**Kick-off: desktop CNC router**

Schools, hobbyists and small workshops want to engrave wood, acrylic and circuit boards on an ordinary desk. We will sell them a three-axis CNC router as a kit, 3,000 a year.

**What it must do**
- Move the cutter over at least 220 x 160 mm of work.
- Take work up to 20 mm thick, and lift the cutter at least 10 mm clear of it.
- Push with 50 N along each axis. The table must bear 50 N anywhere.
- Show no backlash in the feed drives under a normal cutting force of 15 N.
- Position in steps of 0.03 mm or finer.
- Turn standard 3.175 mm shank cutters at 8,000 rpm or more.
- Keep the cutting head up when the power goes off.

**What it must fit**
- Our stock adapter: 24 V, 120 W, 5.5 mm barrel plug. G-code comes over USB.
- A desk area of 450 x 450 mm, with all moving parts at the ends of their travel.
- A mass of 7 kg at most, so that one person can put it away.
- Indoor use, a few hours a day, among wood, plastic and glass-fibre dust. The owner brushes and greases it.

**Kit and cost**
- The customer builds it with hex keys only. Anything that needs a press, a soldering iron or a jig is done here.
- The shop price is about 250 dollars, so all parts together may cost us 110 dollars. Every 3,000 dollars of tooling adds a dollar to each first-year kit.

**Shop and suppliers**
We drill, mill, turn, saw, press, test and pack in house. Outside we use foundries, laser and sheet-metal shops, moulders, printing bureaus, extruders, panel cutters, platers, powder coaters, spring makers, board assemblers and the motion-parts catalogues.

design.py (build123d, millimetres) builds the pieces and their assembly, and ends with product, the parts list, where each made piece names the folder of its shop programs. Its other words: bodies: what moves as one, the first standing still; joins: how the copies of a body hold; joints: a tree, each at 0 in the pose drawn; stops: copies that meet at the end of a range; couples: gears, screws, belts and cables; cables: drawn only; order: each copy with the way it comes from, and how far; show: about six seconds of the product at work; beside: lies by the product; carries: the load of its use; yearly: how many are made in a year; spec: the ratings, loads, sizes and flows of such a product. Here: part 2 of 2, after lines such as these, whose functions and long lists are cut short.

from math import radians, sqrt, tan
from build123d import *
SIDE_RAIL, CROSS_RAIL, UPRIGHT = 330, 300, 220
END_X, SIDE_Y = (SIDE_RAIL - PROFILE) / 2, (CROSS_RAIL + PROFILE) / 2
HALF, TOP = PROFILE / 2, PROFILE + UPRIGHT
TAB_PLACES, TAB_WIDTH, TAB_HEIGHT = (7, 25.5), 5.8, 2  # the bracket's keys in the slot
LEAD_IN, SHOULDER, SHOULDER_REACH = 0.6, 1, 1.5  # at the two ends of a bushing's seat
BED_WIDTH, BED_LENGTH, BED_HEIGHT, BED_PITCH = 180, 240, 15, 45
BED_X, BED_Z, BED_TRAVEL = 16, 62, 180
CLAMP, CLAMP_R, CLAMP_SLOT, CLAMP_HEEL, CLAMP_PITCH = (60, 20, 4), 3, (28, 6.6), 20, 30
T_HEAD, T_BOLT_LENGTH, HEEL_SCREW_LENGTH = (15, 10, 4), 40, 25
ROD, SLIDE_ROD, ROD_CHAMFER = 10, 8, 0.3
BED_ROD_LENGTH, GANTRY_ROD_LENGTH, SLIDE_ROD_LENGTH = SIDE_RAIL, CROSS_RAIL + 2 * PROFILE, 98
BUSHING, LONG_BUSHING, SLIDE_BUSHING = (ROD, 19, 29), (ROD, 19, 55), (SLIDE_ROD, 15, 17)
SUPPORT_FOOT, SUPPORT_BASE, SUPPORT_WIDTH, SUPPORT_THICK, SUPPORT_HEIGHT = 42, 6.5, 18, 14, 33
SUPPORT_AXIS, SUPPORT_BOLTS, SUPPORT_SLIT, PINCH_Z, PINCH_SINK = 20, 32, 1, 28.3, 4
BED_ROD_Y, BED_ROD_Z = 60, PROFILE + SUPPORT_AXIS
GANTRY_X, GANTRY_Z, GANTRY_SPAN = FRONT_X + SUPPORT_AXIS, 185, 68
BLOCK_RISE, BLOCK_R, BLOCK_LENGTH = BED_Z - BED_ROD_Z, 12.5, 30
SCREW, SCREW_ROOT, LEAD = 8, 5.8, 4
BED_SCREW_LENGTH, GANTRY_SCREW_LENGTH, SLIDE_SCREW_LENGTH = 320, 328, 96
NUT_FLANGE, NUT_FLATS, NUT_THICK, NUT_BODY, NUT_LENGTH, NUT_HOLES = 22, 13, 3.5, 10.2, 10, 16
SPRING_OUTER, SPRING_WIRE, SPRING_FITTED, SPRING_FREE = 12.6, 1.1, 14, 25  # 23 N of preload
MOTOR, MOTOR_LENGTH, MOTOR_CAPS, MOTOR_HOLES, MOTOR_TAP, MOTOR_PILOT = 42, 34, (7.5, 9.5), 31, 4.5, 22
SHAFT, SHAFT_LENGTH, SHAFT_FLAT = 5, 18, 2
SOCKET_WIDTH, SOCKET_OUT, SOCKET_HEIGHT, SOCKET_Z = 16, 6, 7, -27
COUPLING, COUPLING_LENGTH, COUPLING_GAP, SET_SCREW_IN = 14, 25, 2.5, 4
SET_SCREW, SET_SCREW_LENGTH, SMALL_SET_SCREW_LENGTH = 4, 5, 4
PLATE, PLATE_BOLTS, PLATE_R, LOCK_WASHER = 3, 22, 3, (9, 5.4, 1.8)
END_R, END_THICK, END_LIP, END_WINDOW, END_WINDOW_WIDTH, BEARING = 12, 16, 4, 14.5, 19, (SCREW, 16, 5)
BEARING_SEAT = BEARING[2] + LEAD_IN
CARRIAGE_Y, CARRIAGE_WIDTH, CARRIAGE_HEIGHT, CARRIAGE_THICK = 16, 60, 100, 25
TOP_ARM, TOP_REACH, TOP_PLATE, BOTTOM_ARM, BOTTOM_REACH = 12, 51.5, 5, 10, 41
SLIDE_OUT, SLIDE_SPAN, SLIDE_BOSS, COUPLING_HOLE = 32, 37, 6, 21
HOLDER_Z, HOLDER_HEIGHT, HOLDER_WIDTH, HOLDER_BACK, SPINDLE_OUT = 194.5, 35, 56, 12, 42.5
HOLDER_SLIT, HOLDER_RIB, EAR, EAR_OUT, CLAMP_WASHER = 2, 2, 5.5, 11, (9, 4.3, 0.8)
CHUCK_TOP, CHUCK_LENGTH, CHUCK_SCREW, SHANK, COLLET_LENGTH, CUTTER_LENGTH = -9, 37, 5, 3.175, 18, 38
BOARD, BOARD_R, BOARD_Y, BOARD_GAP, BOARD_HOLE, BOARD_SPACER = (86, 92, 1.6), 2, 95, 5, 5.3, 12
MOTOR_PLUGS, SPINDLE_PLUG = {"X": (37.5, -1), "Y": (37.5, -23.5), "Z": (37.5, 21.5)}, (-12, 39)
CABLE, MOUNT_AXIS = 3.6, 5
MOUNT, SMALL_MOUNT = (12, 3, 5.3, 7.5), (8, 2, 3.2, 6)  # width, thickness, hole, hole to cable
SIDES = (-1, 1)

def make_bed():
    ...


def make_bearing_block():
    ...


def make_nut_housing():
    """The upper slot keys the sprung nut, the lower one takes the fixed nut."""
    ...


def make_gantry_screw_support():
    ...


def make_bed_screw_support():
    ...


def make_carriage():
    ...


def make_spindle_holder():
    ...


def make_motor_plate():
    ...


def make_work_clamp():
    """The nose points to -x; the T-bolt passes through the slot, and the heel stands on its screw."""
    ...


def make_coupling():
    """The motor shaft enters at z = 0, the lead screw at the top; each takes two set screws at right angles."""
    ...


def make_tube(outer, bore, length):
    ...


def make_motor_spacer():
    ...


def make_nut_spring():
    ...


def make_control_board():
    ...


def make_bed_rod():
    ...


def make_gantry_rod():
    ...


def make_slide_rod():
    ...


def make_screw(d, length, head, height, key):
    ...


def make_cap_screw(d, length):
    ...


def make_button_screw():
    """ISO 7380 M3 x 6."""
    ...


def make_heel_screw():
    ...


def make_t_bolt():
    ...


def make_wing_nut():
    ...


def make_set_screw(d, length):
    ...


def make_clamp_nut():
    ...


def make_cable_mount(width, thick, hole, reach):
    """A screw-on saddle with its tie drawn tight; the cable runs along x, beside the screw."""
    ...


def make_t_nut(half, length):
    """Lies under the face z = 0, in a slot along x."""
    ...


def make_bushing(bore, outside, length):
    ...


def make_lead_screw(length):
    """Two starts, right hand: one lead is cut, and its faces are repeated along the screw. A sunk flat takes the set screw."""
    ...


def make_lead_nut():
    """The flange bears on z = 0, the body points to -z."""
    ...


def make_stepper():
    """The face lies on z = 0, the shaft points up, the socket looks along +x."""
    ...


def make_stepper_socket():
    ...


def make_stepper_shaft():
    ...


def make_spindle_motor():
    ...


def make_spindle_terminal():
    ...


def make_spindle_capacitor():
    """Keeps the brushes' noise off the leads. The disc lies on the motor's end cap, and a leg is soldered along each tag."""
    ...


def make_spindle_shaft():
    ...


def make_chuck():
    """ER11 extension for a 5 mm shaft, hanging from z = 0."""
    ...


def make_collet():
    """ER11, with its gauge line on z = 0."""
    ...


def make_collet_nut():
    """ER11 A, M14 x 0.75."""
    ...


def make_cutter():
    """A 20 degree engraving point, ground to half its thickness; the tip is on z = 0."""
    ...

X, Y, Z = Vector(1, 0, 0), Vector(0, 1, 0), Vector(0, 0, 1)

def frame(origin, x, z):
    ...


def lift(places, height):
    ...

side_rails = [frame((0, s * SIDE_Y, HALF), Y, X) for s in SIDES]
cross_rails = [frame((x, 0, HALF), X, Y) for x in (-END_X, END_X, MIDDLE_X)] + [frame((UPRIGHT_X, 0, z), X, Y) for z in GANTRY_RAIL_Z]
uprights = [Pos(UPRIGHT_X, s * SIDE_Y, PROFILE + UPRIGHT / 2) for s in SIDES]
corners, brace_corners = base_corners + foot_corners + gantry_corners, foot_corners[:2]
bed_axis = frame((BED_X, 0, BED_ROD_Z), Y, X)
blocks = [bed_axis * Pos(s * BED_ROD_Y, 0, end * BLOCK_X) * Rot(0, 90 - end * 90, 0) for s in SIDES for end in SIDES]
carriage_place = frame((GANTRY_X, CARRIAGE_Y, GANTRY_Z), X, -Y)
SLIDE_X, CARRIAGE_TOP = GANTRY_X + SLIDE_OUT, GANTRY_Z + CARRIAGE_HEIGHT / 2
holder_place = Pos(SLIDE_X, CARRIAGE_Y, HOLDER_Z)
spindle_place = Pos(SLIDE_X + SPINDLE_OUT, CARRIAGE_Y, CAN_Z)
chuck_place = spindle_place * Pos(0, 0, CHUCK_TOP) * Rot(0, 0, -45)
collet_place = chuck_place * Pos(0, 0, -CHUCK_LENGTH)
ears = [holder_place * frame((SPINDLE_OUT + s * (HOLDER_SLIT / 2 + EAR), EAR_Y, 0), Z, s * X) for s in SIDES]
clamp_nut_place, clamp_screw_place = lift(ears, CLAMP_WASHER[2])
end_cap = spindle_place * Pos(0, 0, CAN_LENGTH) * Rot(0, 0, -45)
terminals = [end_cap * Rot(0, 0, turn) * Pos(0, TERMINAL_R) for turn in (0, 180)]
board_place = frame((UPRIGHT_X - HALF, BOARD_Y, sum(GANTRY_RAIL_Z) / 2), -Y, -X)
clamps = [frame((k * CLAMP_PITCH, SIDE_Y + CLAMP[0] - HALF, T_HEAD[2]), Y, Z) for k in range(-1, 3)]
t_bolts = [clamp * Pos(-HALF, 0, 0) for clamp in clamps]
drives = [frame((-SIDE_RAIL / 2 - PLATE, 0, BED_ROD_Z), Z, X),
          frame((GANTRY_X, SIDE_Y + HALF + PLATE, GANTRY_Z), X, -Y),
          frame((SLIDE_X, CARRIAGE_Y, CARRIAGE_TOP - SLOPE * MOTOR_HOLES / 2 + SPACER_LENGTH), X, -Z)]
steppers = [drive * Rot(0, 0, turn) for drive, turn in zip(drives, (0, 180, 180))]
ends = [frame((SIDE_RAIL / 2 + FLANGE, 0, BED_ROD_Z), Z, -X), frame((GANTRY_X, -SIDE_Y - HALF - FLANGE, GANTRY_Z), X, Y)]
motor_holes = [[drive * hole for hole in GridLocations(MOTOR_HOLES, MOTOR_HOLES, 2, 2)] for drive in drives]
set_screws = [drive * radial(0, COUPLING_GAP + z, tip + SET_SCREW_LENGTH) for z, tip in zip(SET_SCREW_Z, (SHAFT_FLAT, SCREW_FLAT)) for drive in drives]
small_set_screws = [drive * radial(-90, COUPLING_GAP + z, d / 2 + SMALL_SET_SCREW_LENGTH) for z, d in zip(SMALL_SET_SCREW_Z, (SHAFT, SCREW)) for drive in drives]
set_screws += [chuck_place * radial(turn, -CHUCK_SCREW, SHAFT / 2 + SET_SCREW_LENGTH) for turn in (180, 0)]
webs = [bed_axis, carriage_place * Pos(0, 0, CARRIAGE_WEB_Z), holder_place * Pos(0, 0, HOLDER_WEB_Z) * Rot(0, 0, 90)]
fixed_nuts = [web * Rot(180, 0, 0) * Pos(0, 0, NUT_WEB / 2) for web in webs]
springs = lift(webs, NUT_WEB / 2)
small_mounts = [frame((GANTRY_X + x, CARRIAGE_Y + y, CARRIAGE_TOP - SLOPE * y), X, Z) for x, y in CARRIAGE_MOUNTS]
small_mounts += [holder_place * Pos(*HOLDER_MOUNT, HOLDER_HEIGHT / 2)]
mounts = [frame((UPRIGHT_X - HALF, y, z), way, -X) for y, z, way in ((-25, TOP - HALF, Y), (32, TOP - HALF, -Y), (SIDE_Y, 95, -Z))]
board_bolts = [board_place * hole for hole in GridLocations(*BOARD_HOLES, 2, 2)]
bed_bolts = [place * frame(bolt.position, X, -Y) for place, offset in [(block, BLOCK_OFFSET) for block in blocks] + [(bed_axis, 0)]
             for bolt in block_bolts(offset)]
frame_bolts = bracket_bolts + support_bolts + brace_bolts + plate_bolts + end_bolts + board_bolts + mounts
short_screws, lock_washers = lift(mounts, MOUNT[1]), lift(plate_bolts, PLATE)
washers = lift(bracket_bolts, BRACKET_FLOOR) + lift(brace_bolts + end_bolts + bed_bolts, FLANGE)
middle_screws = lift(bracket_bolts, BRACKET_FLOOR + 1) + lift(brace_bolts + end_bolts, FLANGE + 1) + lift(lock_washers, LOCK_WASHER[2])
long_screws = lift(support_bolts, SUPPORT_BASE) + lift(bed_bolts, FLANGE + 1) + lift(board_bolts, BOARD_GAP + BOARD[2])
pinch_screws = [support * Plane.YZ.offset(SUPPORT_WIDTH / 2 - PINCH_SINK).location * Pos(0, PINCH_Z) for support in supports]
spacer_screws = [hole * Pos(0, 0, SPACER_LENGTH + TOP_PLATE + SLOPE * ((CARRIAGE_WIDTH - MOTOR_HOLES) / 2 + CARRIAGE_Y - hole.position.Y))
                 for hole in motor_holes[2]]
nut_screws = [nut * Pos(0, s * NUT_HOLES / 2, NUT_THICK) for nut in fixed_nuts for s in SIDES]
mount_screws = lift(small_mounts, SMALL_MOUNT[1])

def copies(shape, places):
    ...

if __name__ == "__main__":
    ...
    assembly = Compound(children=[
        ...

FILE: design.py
        *copies(make_bed_rod(), [frame((0, s * BED_ROD_Y, BED_ROD_Z), Y, X) for s in SIDES]),  # Bed rod
        *copies(make_gantry_rod(), [frame((GANTRY_X, 0, GANTRY_Z + s * GANTRY_SPAN / 2), X, Y) for s in SIDES]),  # Gantry rod

        *copies(make_slide_rod(), [Pos(SLIDE_X, CARRIAGE_Y + s * SLIDE_SPAN / 2, GANTRY_Z) for s in SIDES]),  # Slide rod
        frame((BED_X, 0, BED_Z + BED_HEIGHT / 2), X, -Y) * make_bed(),  # Bed-1
        *copies(make_bearing_block(), blocks),  # Bearing block
        bed_axis * make_nut_housing(),  # Nut housing-1
        carriage_place * make_carriage(),  # Carriage-1
        holder_place * make_spindle_holder(),  # Spindle holder-1
        ends[0] * make_bed_screw_support(),  # Bed screw support-1
        ends[1] * make_gantry_screw_support(),  # Gantry screw support-1
        *copies(make_motor_plate(), drives[:2]),  # Motor plate
        *copies(make_work_clamp(), clamps),  # Work clamp
        *copies(make_coupling(), lift(drives, COUPLING_GAP)),  # Coupling
        *copies(make_motor_spacer(), motor_holes[2]),  # Motor spacer
        *copies(make_nut_spring(), springs),  # Nut spring
        board_place * Pos(0, 0, BOARD_GAP) * make_control_board(),  # Control board-1
        *copies(make_tube(BOARD_SPACER, BOARD_HOLE, BOARD_GAP), board_bolts),  # Board spacer
        *copies(make_bushing(*BUSHING), lift(blocks, SHOULDER - BLOCK_LENGTH / 2)),  # Bushing
        *copies(make_bushing(*LONG_BUSHING), [
            carriage_place * Pos(0, s * GANTRY_SPAN / 2, SHOULDER - CARRIAGE_WIDTH / 2) for s in SIDES]),  # Long bushing
        *copies(make_bushing(*SLIDE_BUSHING), [
            holder_place * Pos(0, s * SLIDE_SPAN / 2, SHOULDER - HOLDER_HEIGHT / 2 + z) for z in (0, SLIDE_BUSHING[2]) for s in SIDES]),  # Slide bushing
        *copies(make_tube(BEARING[1], 11, BEARING[2]), lift(ends, END_THICK - BEARING_SEAT)),  # Bearing outer ring
        *copies(make_tube(10.6, BEARING[0], BEARING[2]), lift(ends, END_THICK - BEARING_SEAT)),  # Bearing inner ring
        drives[0] * Pos(0, 0, SHAFT_LENGTH) * make_lead_screw(BED_SCREW_LENGTH),  # Bed lead screw-1
        drives[1] * Pos(0, 0, SHAFT_LENGTH) * make_lead_screw(GANTRY_SCREW_LENGTH),  # Gantry lead screw-1
        drives[2] * Pos(0, 0, SHAFT_LENGTH) * make_lead_screw(SLIDE_SCREW_LENGTH),  # Slide lead screw-1
        *copies(make_lead_nut(), fixed_nuts + lift(springs, SPRING_FITTED)),  # Lead nut
        *copies(make_stepper(), steppers),  # Stepper
        *copies(make_stepper_socket(), steppers),  # Stepper socket
        *copies(make_stepper_shaft(), drives),  # Stepper shaft
        spindle_place * make_spindle_motor(),  # Spindle motor-1
        *copies(make_spindle_terminal(), terminals),  # Spindle terminal
        end_cap * make_spindle_capacitor(),  # Spindle capacitor-1
        spindle_place * make_spindle_shaft(),  # Spindle shaft-1
        chuck_place * make_chuck(),  # Chuck-1
        collet_place * make_collet(),  # Collet-1
        collet_place * make_collet_nut(),  # Collet nut-1
        collet_place * Pos(0, 0, 12 - CUTTER_LENGTH) * Rot(0, 0, 180) * make_cutter(),  # Cutter-1
        *copies(make_t_nut([(2.9, 0.7), (2.9, 1.8), (5, 1.8), (5, 3.4), (3.3, 5.1)], 10), frame_bolts),  # T-nut
        *copies(make_t_nut([(3.9, 2), (3.9, 4.2), (7.5, 4.2), (7.5, 7.5)], 12), bed_bolts),  # Bed T-nut
        *copies(make_cap_screw(5, 8), short_screws),  # Screw M5x8
        *copies(make_cap_screw(5, 10), middle_screws),  # Screw M5x10
        *copies(make_cap_screw(5, 12), long_screws),  # Screw M5x12
        *copies(make_tube(10, 5.3, 1), washers),  # Washer
        *copies(make_tube(*LOCK_WASHER), lock_washers),  # Lock washer
        *copies(make_cap_screw(4, 12), pinch_screws),  # Pinch screw
        clamp_screw_place * make_cap_screw(4, 25),  # Clamp screw-1
        clamp_nut_place * make_clamp_nut(),  # Clamp nut-1
        *copies(make_tube(*CLAMP_WASHER), ears),  # Clamp washer
        *copies(make_button_screw(), lift(motor_holes[0] + motor_holes[1], PLATE)),  # Motor screw
        *copies(make_cap_screw(3, 25), spacer_screws),  # Spacer screw
        *copies(make_screw(2.9, 9.5, 5.5, 2.4, 2), nut_screws),  # Nut screw
        *copies(make_screw(2.9, 9.5, 5.5, 2.4, 2), mount_screws),  # Mount screw
        *copies(make_set_screw(SET_SCREW, SET_SCREW_LENGTH), set_screws),  # Set screw
        *copies(make_set_screw(SET_SCREW, SMALL_SET_SCREW_LENGTH), small_set_screws),  # Small set screw
        *copies(make_cable_mount(*MOUNT), mounts),  # Cable mount
        *copies(make_cable_mount(*SMALL_MOUNT), small_mounts),  # Small cable mount
        *copies(make_t_bolt(), t_bolts),  # T-bolt
        *copies(make_wing_nut(), lift(t_bolts, CLAMP[2])),  # Wing nut
        *copies(make_heel_screw(), [clamp * Pos(CLAMP_HEEL, 0, 0) * Rot(180, 0, 0) for clamp in clamps]),  # Heel screw
    ])


def made(name, material, finish):
    return {"folder": name.lower().replace(" ", "_"), "material": material, "finish": finish}


def bought(name, material, finish, grams, *threads):
    return {"bought": name, "material": material, "finish": finish, "grams": grams, "threads": list(threads)}


def thread(d, pitch, start, end, male=False, at=(0, 0)):
    return {"male": male, "d": d, "pitch": pitch, "from": [*at, start], "to": [*at, end]}


GREY, STEEL = "#55595e plastic", "zinc steel"
STEPPER, SPINDLE = "stepper motor NEMA 17, 34 mm, 1.3 A, 0.28 N m", "DC motor 775, 24 V 60 W, 10000 rpm"
MADE = {
    ("aluminium 6063-T6", "aluminium"): ["Side rail", "Cross rail", "Upright", "Bed"],
    ("ABS", GREY): ["Brace", "Bearing block", "Nut housing", "Bed screw support", "Gantry screw support"],
    ("PA6-GF30", GREY): ["Carriage", "Spindle holder"],
    ("aluminium 5052-H32", "aluminium"): ["Motor plate"],
    ("structural steel S355", STEEL): ["Work clamp"],
    ("aluminium 6061-T6", "#1c3a9a anodised aluminium"): ["Coupling"],
    ("brass C360", "brass"): ["Motor spacer"],
    ("stainless steel 304", "stainless steel"): ["Nut spring"],
    ("FR4", "green plastic"): ["Control board"],
}
pieces = {name: made(name, *look) for look, names in MADE.items() for name in names} | {
    "Corner bracket": bought("corner bracket 2028 for 20-series profile, slot 6", "aluminium A380", "#8c8a86 aluminium", 12),
    "Rod support": bought("shaft support SK10", "aluminium 6063-T6", "aluminium", 20,
                          {"male": False, "d": 4, "pitch": 0.7, "from": [-SUPPORT_SLIT / 2, 0, PINCH_Z], "to": [-SUPPORT_WIDTH / 2, 0, PINCH_Z]}),
    **{f"{name} rod": bought(f"linear shaft {d} g6 x {length}, hardened to 60 HRC, ground and chromed", "hardened shaft steel", "chrome",
                             round(0.0062 * d * d * length))
       for name, d, length in (("Bed", ROD, BED_ROD_LENGTH), ("Gantry", ROD, GANTRY_ROD_LENGTH), ("Slide", SLIDE_ROD, SLIDE_ROD_LENGTH))},
    "Board spacer": bought("nylon spacer 5.3 x 12 x 5", "PA6", "white plastic", 0.5),
    "Cable mount": bought("screw-on cable tie mount for M5, with tie", "PA6", "black plastic", 0.7),
    "Small cable mount": bought("screw-on cable tie mount for M3, with tie", "PA6", "black plastic", 0.3),
    "Bushing": bought("linear ball bushing LM10UU", "bearing steel 100Cr6", "steel", 30) | {"inside": "black rubber"},
    "Long bushing": bought("linear ball bushing LM10LUU", "bearing steel 100Cr6", "steel", 62) | {"inside": "black rubber"},
    "Slide bushing": bought("linear ball bushing LM8SUU", "bearing steel 100Cr6", "steel", 11) | {"inside": "black rubber"},
    "Bearing outer ring": {"bought": "BEARING 688"},
    "Bearing inner ring": {"bought": "BEARING 688"},
    **{f"{name} lead screw": bought(f"lead screw Tr8x4 (P2), {length} long, with a flat", "stainless steel 304", "stainless steel", 0.3 * length,
                                    thread(SCREW, LEAD / 2, 0, length, male=True))
       for name, length in (("Bed", BED_SCREW_LENGTH), ("Gantry", GANTRY_SCREW_LENGTH), ("Slide", SLIDE_SCREW_LENGTH))},
    "Lead nut": bought("flanged lead nut Tr8x4 (P2)", "brass C360", "brass", 8, thread(SCREW, LEAD / 2, NUT_THICK, -NUT_LENGTH)),
    "Stepper": bought(STEPPER, "steel", "#1d1e28 paint", 210,
                      *[thread(3, 0.5, 0, -MOTOR_TAP, at=(a * MOTOR_HOLES / 2, b * MOTOR_HOLES / 2)) for a in SIDES for b in SIDES]),
    "Stepper socket": bought(STEPPER, "PA6", "white plastic", 1),
    "Stepper shaft": bought(STEPPER, "steel", "steel", 10),
    "Spindle motor": bought(SPINDLE, "steel", STEEL, 330),
    "Spindle terminal": bought(SPINDLE, "brass C260", "brass", 0.13),
    "Spindle capacitor": bought("ceramic disc suppression capacitor 100 nF 100 V", "ceramic", "#b8742c plastic", 0.3),
    "Spindle shaft": bought(SPINDLE, "steel", "steel", 20),

    "Chuck": bought("ER11 collet extension for a 5 mm shaft", "steel", "steel", 34, thread(14, 0.75, -25, -CHUCK_LENGTH, male=True),
                    *[{"male": False, "d": 4, "pitch": 0.7, "from": [s * 7.5, 0, -CHUCK_SCREW], "to": [s * SHAFT / 2, 0, -CHUCK_SCREW]} for s in SIDES]),
    "Collet": bought("ER11 spring collet 3.175", "spring steel", "steel", 7),
    "Collet nut": bought("ER11 A collet nut M14x0.75", "steel", "blackened steel", 12, thread(14, 0.75, 8, -2)),
    "Cutter": bought("engraving cutter 3.175, 20 degrees", "tool steel O1", "steel", 1.8),
    "Lock washer": bought("wedge-lock washer pair DIN 25201 M5", "steel", STEEL, 0.5),
    "T-nut": bought("T-slot nut M5, slot 6", "steel", STEEL, 2.5, thread(5, 0.8, -0.7, -5.1)),

    "Bed T-nut": bought("T-slot nut M5, slot 8", "steel", STEEL, 5, thread(5, 0.8, -2, -7.5)),
    "T-bolt": bought("T-slot bolt M6x40, slot 8", "steel", STEEL, 12, thread(6, 1, T_BOLT_LENGTH, 0, male=True)),
    **{name: {"bought": size, "finish": STEEL} for name, size in {
        "Screw M5x8": "ISO4762 M5x8", "Screw M5x10": "ISO4762 M5x10", "Screw M5x12": "ISO4762 M5x12", "Washer": "ISO7089 M5",
        "Clamp screw": "ISO4762 M4x25", "Clamp nut": "ISO10511 M4", "Clamp washer": "ISO7089 M4", "Motor screw": "ISO7380 M3x6",
        "Spacer screw": "ISO4762 M3x25", "Nut screw": "TAPPING 2.9x9.5", "Mount screw": "TAPPING 2.9x9.5",
        "Wing nut": "DIN315 M6", "Heel screw": "ISO4017 M6x25"}.items()},
    "Pinch screw": {"bought": "ISO4762 M4x12", "finish": "blackened steel"},
    # The set screws are bought with cup points and a thread-locking patch
    "Set screw": {"bought": "ISO4026 M4x5", "finish": "blackened steel"},
    "Small set screw": {"bought": "ISO4026 M4x4", "finish": "blackened steel"},
}


def named(name, *numbers):
    return [f"{name}-{n}" for n in numbers]


def span(name, first, last):
    return named(name, *range(first, last + 1))


def put(names, way, travel):
    return {"put": names, "from": way, "travel": travel}


def group(name, steps, way, travel):
    return [{"group": name, "steps": steps}, put([f"@{name}"], way, travel)]


def axis_of(place):
    return Vector([round(v, 6) for v in Plane(place).z_dir])


def fit(name, places, first, last, travel=15, side=None):
    """Puts copies first to last in along their own z, after a move from the side if they need one."""
    ways = {}
    for n in range(first, last + 1):
        ways.setdefault(tuple(axis_of(places[n - 1])), []).append(f"{name}-{n}")
    return [{"put": names, "path": [travel * Vector(way), 60 * side]} if side else put(names, way, travel) for way, names in ways.items()]


def rail(name, place, way):
    """A rail takes its T-nuts from one end before it is fitted."""
    under = [Plane(place).to_local_coords(bolt.position) for bolt in lift(frame_bolts, -HALF)]
    nuts = [f"T-nut-{n}" for n, at in enumerate(under, 1) if abs(at.X) + abs(at.Y) < 0.01]
    return group(name.replace("-", " "), [{"put": [name]}, put(nuts, axis_of(place), SIDE_RAIL)], way, 60)


def brackets(first, last, way):
    """Each comes from the side, and drops into its corner so that the tabs enter the slots."""
    steps = [{"put": [f"Corner bracket-{n}"], "path": [(TAB_HEIGHT + 0.2) * (Plane(corner).x_dir + axis_of(corner)), 40 * way]}
             for n, corner in enumerate(corners[first - 1:last], first)]
    bolts = (2 * first - 1, 2 * last, 26, way)
    return [*steps, *fit("Washer", washers, *bolts), *fit("Screw M5x10", middle_screws, *bolts)]


def lead_nuts(k):
    way = axis_of(webs[k - 1])
    return [put([f"Lead nut-{k}"], -way, 40), put(span("Nut screw", 2 * k - 1, 2 * k), -way, 40),
            put([f"Nut spring-{k}"], way, 45), put([f"Lead nut-{k + 3}"], way, 45)]


def screw_in(k, name, travel):
    # It enters by the fixed nut; a tube or fork presses the sprung nut in until the thread has picked it up
    return put([f"{name} lead screw-1"], -axis_of(webs[k - 1]), travel) | {"lead": LEAD, "at": drives[k - 1].position}


def motor(k):
    """The small set screw for the lead screw waits in the coupling, and is tightened last, after a quarter turn."""
    parts = [f"{name}-{k}" for name in ("Stepper", "Stepper socket", "Stepper shaft")]
    return [{"put": parts}, put([f"Coupling-{k}"], axis_of(drives[k - 1]), 30), *fit("Set screw", set_screws, k, k),
            put(named("Small set screw", k, k + 3), axis_of(small_set_screws[k - 1]), 15)]


def screw_drive(k, name):
    way = axis_of(drives[k - 1])
    steps = [*motor(k), put([f"Motor plate-{k}"], way, 40), put(span("Motor screw", 4 * k - 3, 4 * k), way, 15)]
    support = [{"put": [f"{name} screw support-1"]}, put([f"Bearing outer ring-{k}", f"Bearing inner ring-{k}"], -way, 15)]
    return [*group(f"{name} drive", steps, -way, 40), put(span("Lock washer", 2 * k - 1, 2 * k), -way, 15),
            put(span("Screw M5x10", 2 * k + 33, 2 * k + 34), -way, 45), *fit("Set screw", set_screws, k + 3, k + 3),
            *group(f"{name} screw end", support, way, 30), put([f"Washer-{k + 32}"], way, 15), put([f"Screw M5x10-{k + 32}"], way, 15)]


def cable_mounts(first, last):
    return [put(span("Small cable mount", first, last), Z, 15), put(span("Mount screw", first, last), Z, 15)]


bed_steps = [{"put": ["Bed-1"]}, put(span("Bed T-nut", 1, 10), Y, BED_LENGTH)]
for k, block in enumerate(blocks, 1):
    bed_steps += group(f"block {k}", [{"put": [f"Bearing block-{k}"]}, put([f"Bushing-{k}"], axis_of(block), 35)], -Z, 30)
bed_steps += [*group("bed nuts", [{"put": ["Nut housing-1"]}, *lead_nuts(1), screw_in(1, "Bed", 360)], -Z, 30),
              put(span("Washer", 35, 44), -Z, 45), put(span("Screw M5x12", 17, 26), -Z, 45),
              put(span("Bed rod", 1, 2), X, SIDE_RAIL), put(span("Rod support", 1, 2), -X, 30), put(span("Rod support", 3, 4), X, 30),
              *fit("Pinch screw", pinch_screws, 1, 4, 20, Z)]
holder_steps = [{"put": ["Spindle holder-1"]}, put(span("Slide bushing", 1, 2), Z, 40), put(span("Slide bushing", 3, 4), Z, 25),
                *cable_mounts(3, 3), *lead_nuts(3)]
spindle = ["Spindle motor-1", "Spindle shaft-1", *span("Spindle terminal", 1, 2)]
gantry_steps = [
    {"put": ["Carriage-1"]}, put(span("Long bushing", 1, 2), -Y, 65), *cable_mounts(1, 2),
    put(span("Motor spacer", 1, 4), Z, 20), *group("slide motor", motor(3), Z, 50),
    {"put": span("Spacer screw", 1, 4), "path": [[0, 0, -35], [60, 0, 0]]},
    *group("holder", holder_steps, X, 60), put(span("Slide rod", 1, 2), -Z, 110), screw_in(3, "Slide", 110),
    *fit("Set screw", set_screws, 6, 6, 25), *lead_nuts(2), screw_in(2, "Gantry", 360),
    put(spindle, -Z, 120), *fit("Clamp washer", ears, 1, 2), put(["Clamp nut-1"], -X, 10), put(["Clamp screw-1"], X, 40),
    put(["Spindle capacitor-1"], Z, 20), put(["Chuck-1"], -Z, 20), put(["Set screw-7"], Y - X, 15), put(["Set screw-8"], X - Y, 15),
    put(["Collet-1"], -Z, 20), put(["Collet nut-1"], -Z, 20), put(["Cutter-1"], -Z, 25),
    put(span("Gantry rod", 1, 2), Y, GANTRY_ROD_LENGTH), put(span("Rod support", 5, 6), -Y, 30), put(span("Rod support", 7, 8), Y, 30),
    *fit("Pinch screw", pinch_screws, 5, 8)]
order = [
    *rail("Side rail-1", side_rails[0], Z), *rail("Cross rail-1", cross_rails[0], Z), *rail("Cross rail-2", cross_rails[1], Z),
    *rail("Side rail-2", side_rails[1], Y), *brackets(1, 4, Z), *rail("Cross rail-3", cross_rails[2], Z), *brackets(5, 6, Z),
    *rail("Upright-1", uprights[0], Z), *rail("Upright-2", uprights[1], Z), *brackets(7, 8, X + Z), *brackets(9, 10, Z - X),
    *rail("Cross rail-4", cross_rails[3], -X), *brackets(11, 12, -X), *rail("Cross rail-5", cross_rails[4], -X), *brackets(13, 14, -X),
    put(span("Brace", 1, 2), X + Z, 40), *fit("Washer", washers, 29, 32, 30), *fit("Screw M5x10", middle_screws, 29, 32, 30),
    *group("bed", bed_steps, Z, 50), *fit("Screw M5x12", long_screws, 1, 8, 40), *screw_drive(1, "Bed"),
    *group("carriage", gantry_steps, X, 120), *fit("Screw M5x12", long_screws, 9, 16, 40), *screw_drive(2, "Gantry"),
    put(span("Board spacer", 1, 4), -X, 15), put(["Control board-1"], -X, 30), put(span("Screw M5x12", 27, 30), -X, 20),
    put(span("Cable mount", 1, 3), -X, 15), put(span("Screw M5x8", 1, 3), -X, 15)]
work_clamps = [[f"{name}-{k}" for name in ("Work clamp", "Heel screw", "T-bolt", "Wing nut")] for k in range(1, 5)]
for k, (clamp, heel, bolt, wing) in enumerate(work_clamps, 1):
    order += group(f"clamp {k}", [{"put": [clamp]}, put([heel, bolt], -Z, 45), put([wing], Z, 45)], Z, 50)

# Each axis: its body, direction, the middle of its travel, half the travel, and what meets at the two ends.
AXES = [("bed", X, -BED_X, BED_TRAVEL / 2, ["Bearing block-1", "Rod support-1"], ["Bearing block-2", "Rod support-3"]),
        ("carriage", Y, -CARRIAGE_Y, SIDE_Y - (SUPPORT_THICK + CARRIAGE_WIDTH) / 2, ["Carriage-1", "Rod support-5"], ["Carriage-1", "Rod support-7"]),
        ("slide", Z, GANTRY_Z + (BOTTOM_ARM - TOP_ARM) / 2 - HOLDER_Z, (CARRIAGE_HEIGHT - TOP_ARM - BOTTOM_ARM - HOLDER_HEIGHT) / 2,
         ["Spindle holder-1", "Carriage-1"], ["Spindle holder-1", "Carriage-1"])]
LEAD_SCREWS = ["Bed lead screw-1", "Gantry lead screw-1", "Slide lead screw-1"]
DEGREES_PER_MM = 360 / LEAD
bodies = {
    "frame": ["Side rail-1"],
    "bed": ["Bed-1", "Nut housing-1", "Nut spring-1", *span("Bearing block", 1, 4), *span("Bushing", 1, 4), *span("Bed T-nut", 1, 10),
            *span("Screw M5x12", 17, 26), *span("Washer", 35, 44), *named("Lead nut", 1, 4), *span("Nut screw", 1, 2)],
    "carriage": ["Carriage-1", "Nut spring-2", "Stepper-3", "Stepper socket-3", *span("Long bushing", 1, 2), *named("Lead nut", 2, 5),
                 *span("Nut screw", 3, 4), *span("Slide rod", 1, 2), *span("Motor spacer", 1, 4), *span("Spacer screw", 1, 4),
                 *span("Small cable mount", 1, 2), *span("Mount screw", 1, 2)],
    "slide": ["Spindle holder-1", "Nut spring-3", "Clamp screw-1", "Clamp nut-1", "Spindle motor-1", "Small cable mount-3", "Mount screw-3",
              *span("Spindle terminal", 1, 2), *span("Slide bushing", 1, 4), *named("Lead nut", 3, 6), *span("Nut screw", 5, 6),
              *span("Clamp washer", 1, 2), "Spindle capacitor-1"],
    "spindle": ["Spindle shaft-1", "Chuck-1", "Collet-1", "Collet nut-1", "Cutter-1", *span("Set screw", 7, 8)]}
joints, stops, couples = [], [], []
for k, (name, way, middle, half, *meets) in enumerate(AXES, 1):
    on, travel = "carriage" if name == "slide" else "frame", [middle - half, middle + half]
    bodies[f"{name} screw"] = [LEAD_SCREWS[k - 1], f"Stepper shaft-{k}", f"Coupling-{k}",
                               *named("Set screw", k, k + 3), *named("Small set screw", k, k + 3)]
    # The inner ring is a slip fit on the screw and turns with it by friction
    bodies[f"{name} screw"] += [f"Bearing inner ring-{k}"] if on == "frame" else []
    joints += [{"name": f"{name} drive", "type": "hinge", "on": on, "moves": f"{name} screw", "at": drives[k - 1].position, "axis": -way,
                "range": [end * DEGREES_PER_MM for end in travel]},
               {"name": name, "type": "slide", "on": on, "moves": name, "at": webs[k - 1].position, "axis": way, "range": travel}]
    stops += [{"joint": name, "at": end, "between": pair} for end, pair in zip(travel, meets)]
    couples += [{"follows": name, "drive": f"{name} drive", "ratio": 1 / DEGREES_PER_MM, "starts": 2, "between": [nut, LEAD_SCREWS[k - 1]]}
                for nut in named("Lead nut", k, k + 3)]
joints += [{"name": "spindle", "type": "hinge", "on": "slide", "moves": "spindle", "at": spindle_place.position, "axis": -Z}]


def cut_to(bed, carriage, slide, turns, seconds):
    move = {f"{name} drive": mm * DEGREES_PER_MM for name, mm in (("bed", bed), ("carriage", carriage), ("slide", slide))}
    return {"move": move | {"spindle": 360 * turns}, "seconds": seconds, "steady": True}


def lead(d, colour, body, start, way, over, plug):
    """A cable from a motor, over some points, down into its plug on the board."""
    end = (board_place * Pos(*plug, BOARD_GAP + BOARD[2] + 3)).position
    return {"d": d, "finish": f"{colour} rubber", "through": [[body, start.position, way], *over, ["frame", end, X]]}


def tied(body, mount, size, way, shift=0):
    return [body, (mount * Pos(0, size[3] + shift, MOUNT_AXIS)).position, way]


def loop(y, bight, shift=0):
    """From the carriage over the gantry, down behind it, and up again at y = bight: the slack for the carriage's travel."""
    return [["carriage", (-100, y + 45 + shift, 248), -X], ["frame", (-156, y + 10 + shift, 210), -Z],
            ["frame", (-148 + shift, (y + 10 + bight) / 2, 170), -Y], ["frame", (-138 + shift, bight, 200), Z]]


sockets = [stepper * Pos(MOTOR / 2 + SOCKET_OUT - 2, 0, SOCKET_Z) for stepper in steppers]
cables = [  # each bend has a radius of three cable diameters or more
    lead(CABLE, "black", "frame", sockets[0], Z,
         [["frame", (-195, 22, 86), Y], ["frame", (-195, 120, 60), Y], ["frame", (-160, 152, 55), X], tied("frame", mounts[2], MOUNT, Z),
          ["frame", (-156, 110, 155), -Y]], MOTOR_PLUGS["Y"]),
    lead(CABLE, "black", "frame", sockets[1], -X, [["frame", (-156, 130, 190), -Y]], MOTOR_PLUGS["X"]),
    lead(CABLE, "black", "carriage", sockets[2], -X,
         [["carriage", (-94, 37, 278), Y], ["carriage", (-66, 57, 281), X], ["carriage", (-39, 48, 260), -Z],
          tied("carriage", small_mounts[0], SMALL_MOUNT, -X), *loop(0, -52), tied("frame", mounts[0], MOUNT, Y), ["frame", (-156, 33, 216), Y]],
         MOTOR_PLUGS["Z"]),
    *[lead(CABLE / 2, colour, "slide", terminal * Pos(0, 0, 8), Y,
           [["slide", (12, 54 + s, 232), -Z], tied("slide", small_mounts[2], SMALL_MOUNT, -X, s * CABLE / 4), ["carriage", (-18, 85 + s, 230), Z],
            tied("carriage", small_mounts[1], SMALL_MOUNT, -X, s * CABLE / 4), ["carriage", (-58, 58 + s, 241), -X], *loop(16, -20, s),
            tied("frame", mounts[1], MOUNT, Y, s * CABLE / 4), ["frame", (-150, 80 + 2 * s, 248), Y]],
           (SPINDLE_PLUG[0] + 2 * s, SPINDLE_PLUG[1])) for terminal, colour, s in zip(terminals, ("red", "black"), SIDES)]]

seated = [*zip(span("Bushing", 1, 4), span("Bearing block", 1, 4)),
          *[[bushing, "Spindle holder-1"] for bushing in span("Slide bushing", 1, 4)],
          *[[part, "Carriage-1"] for part in span("Long bushing", 1, 2) + span("Slide rod", 1, 2)],
          ["Bearing outer ring-1", "Bed screw support-1"], ["Bearing outer ring-2", "Gantry screw support-1"]]

product = {
    "name": "Desktop CNC router 2418",
    "yearly": 3000,
    "pieces": pieces,
    "bodies": bodies,
    "joins": [
        *[[*pair, "press"] for pair in seated],
        *[[support, rod, "clamp"] for support, rod in zip(span("Rod support", 1, 8), 2 * span("Bed rod", 1, 2) + 2 * span("Gantry rod", 1, 2))],
        ["Spindle holder-1", "Spindle motor-1", "clamp"],
        *[["Spindle capacitor-1", terminal, "solder"] for terminal in span("Spindle terminal", 1, 2)],
        ["Collet-1", "Cutter-1", "clamp"]],  # the nut closes the collet by driving it into the chuck's taper
    "joints": joints,
    "stops": stops,
    "couples": couples,
    "cables": cables,
    "order": order,
    "beside": [name for names in work_clamps for name in names],
    "show": [cut_to(0, 0, -22, 3, 1), cut_to(-80, 0, -22, 6, 1), cut_to(-80, -80, -22, 10, 1.2), cut_to(55, -80, -22, 14, 1.2),
             cut_to(0, 0, -22, 18, 1.2), cut_to(0, 0, 0, 21, 0.9)],
    "carries": [{"on": ["Bed-1"], "newtons": 50}],
    # The supply is a 24 V 5 A adapter that plugs into the board's jack
    "spec": {"volts": 24, "watts": 120, "mates": [[plate, "NEMA 17"] for plate in ("Motor plate-1", "Motor plate-2", "Carriage-1")],
             "loads": [{"on": "Collet nut-1", "newtons": 15, "way": X}, {"on": "Collet nut-1", "newtons": 50, "way": Z}],
             "work": [{"drive": f"{name} drive", "by": "motor", "out": name, "travel": 2 * half, "newtons": 50, "rated": 200}
                      for name, _, _, half, *_ in AXES]},
}
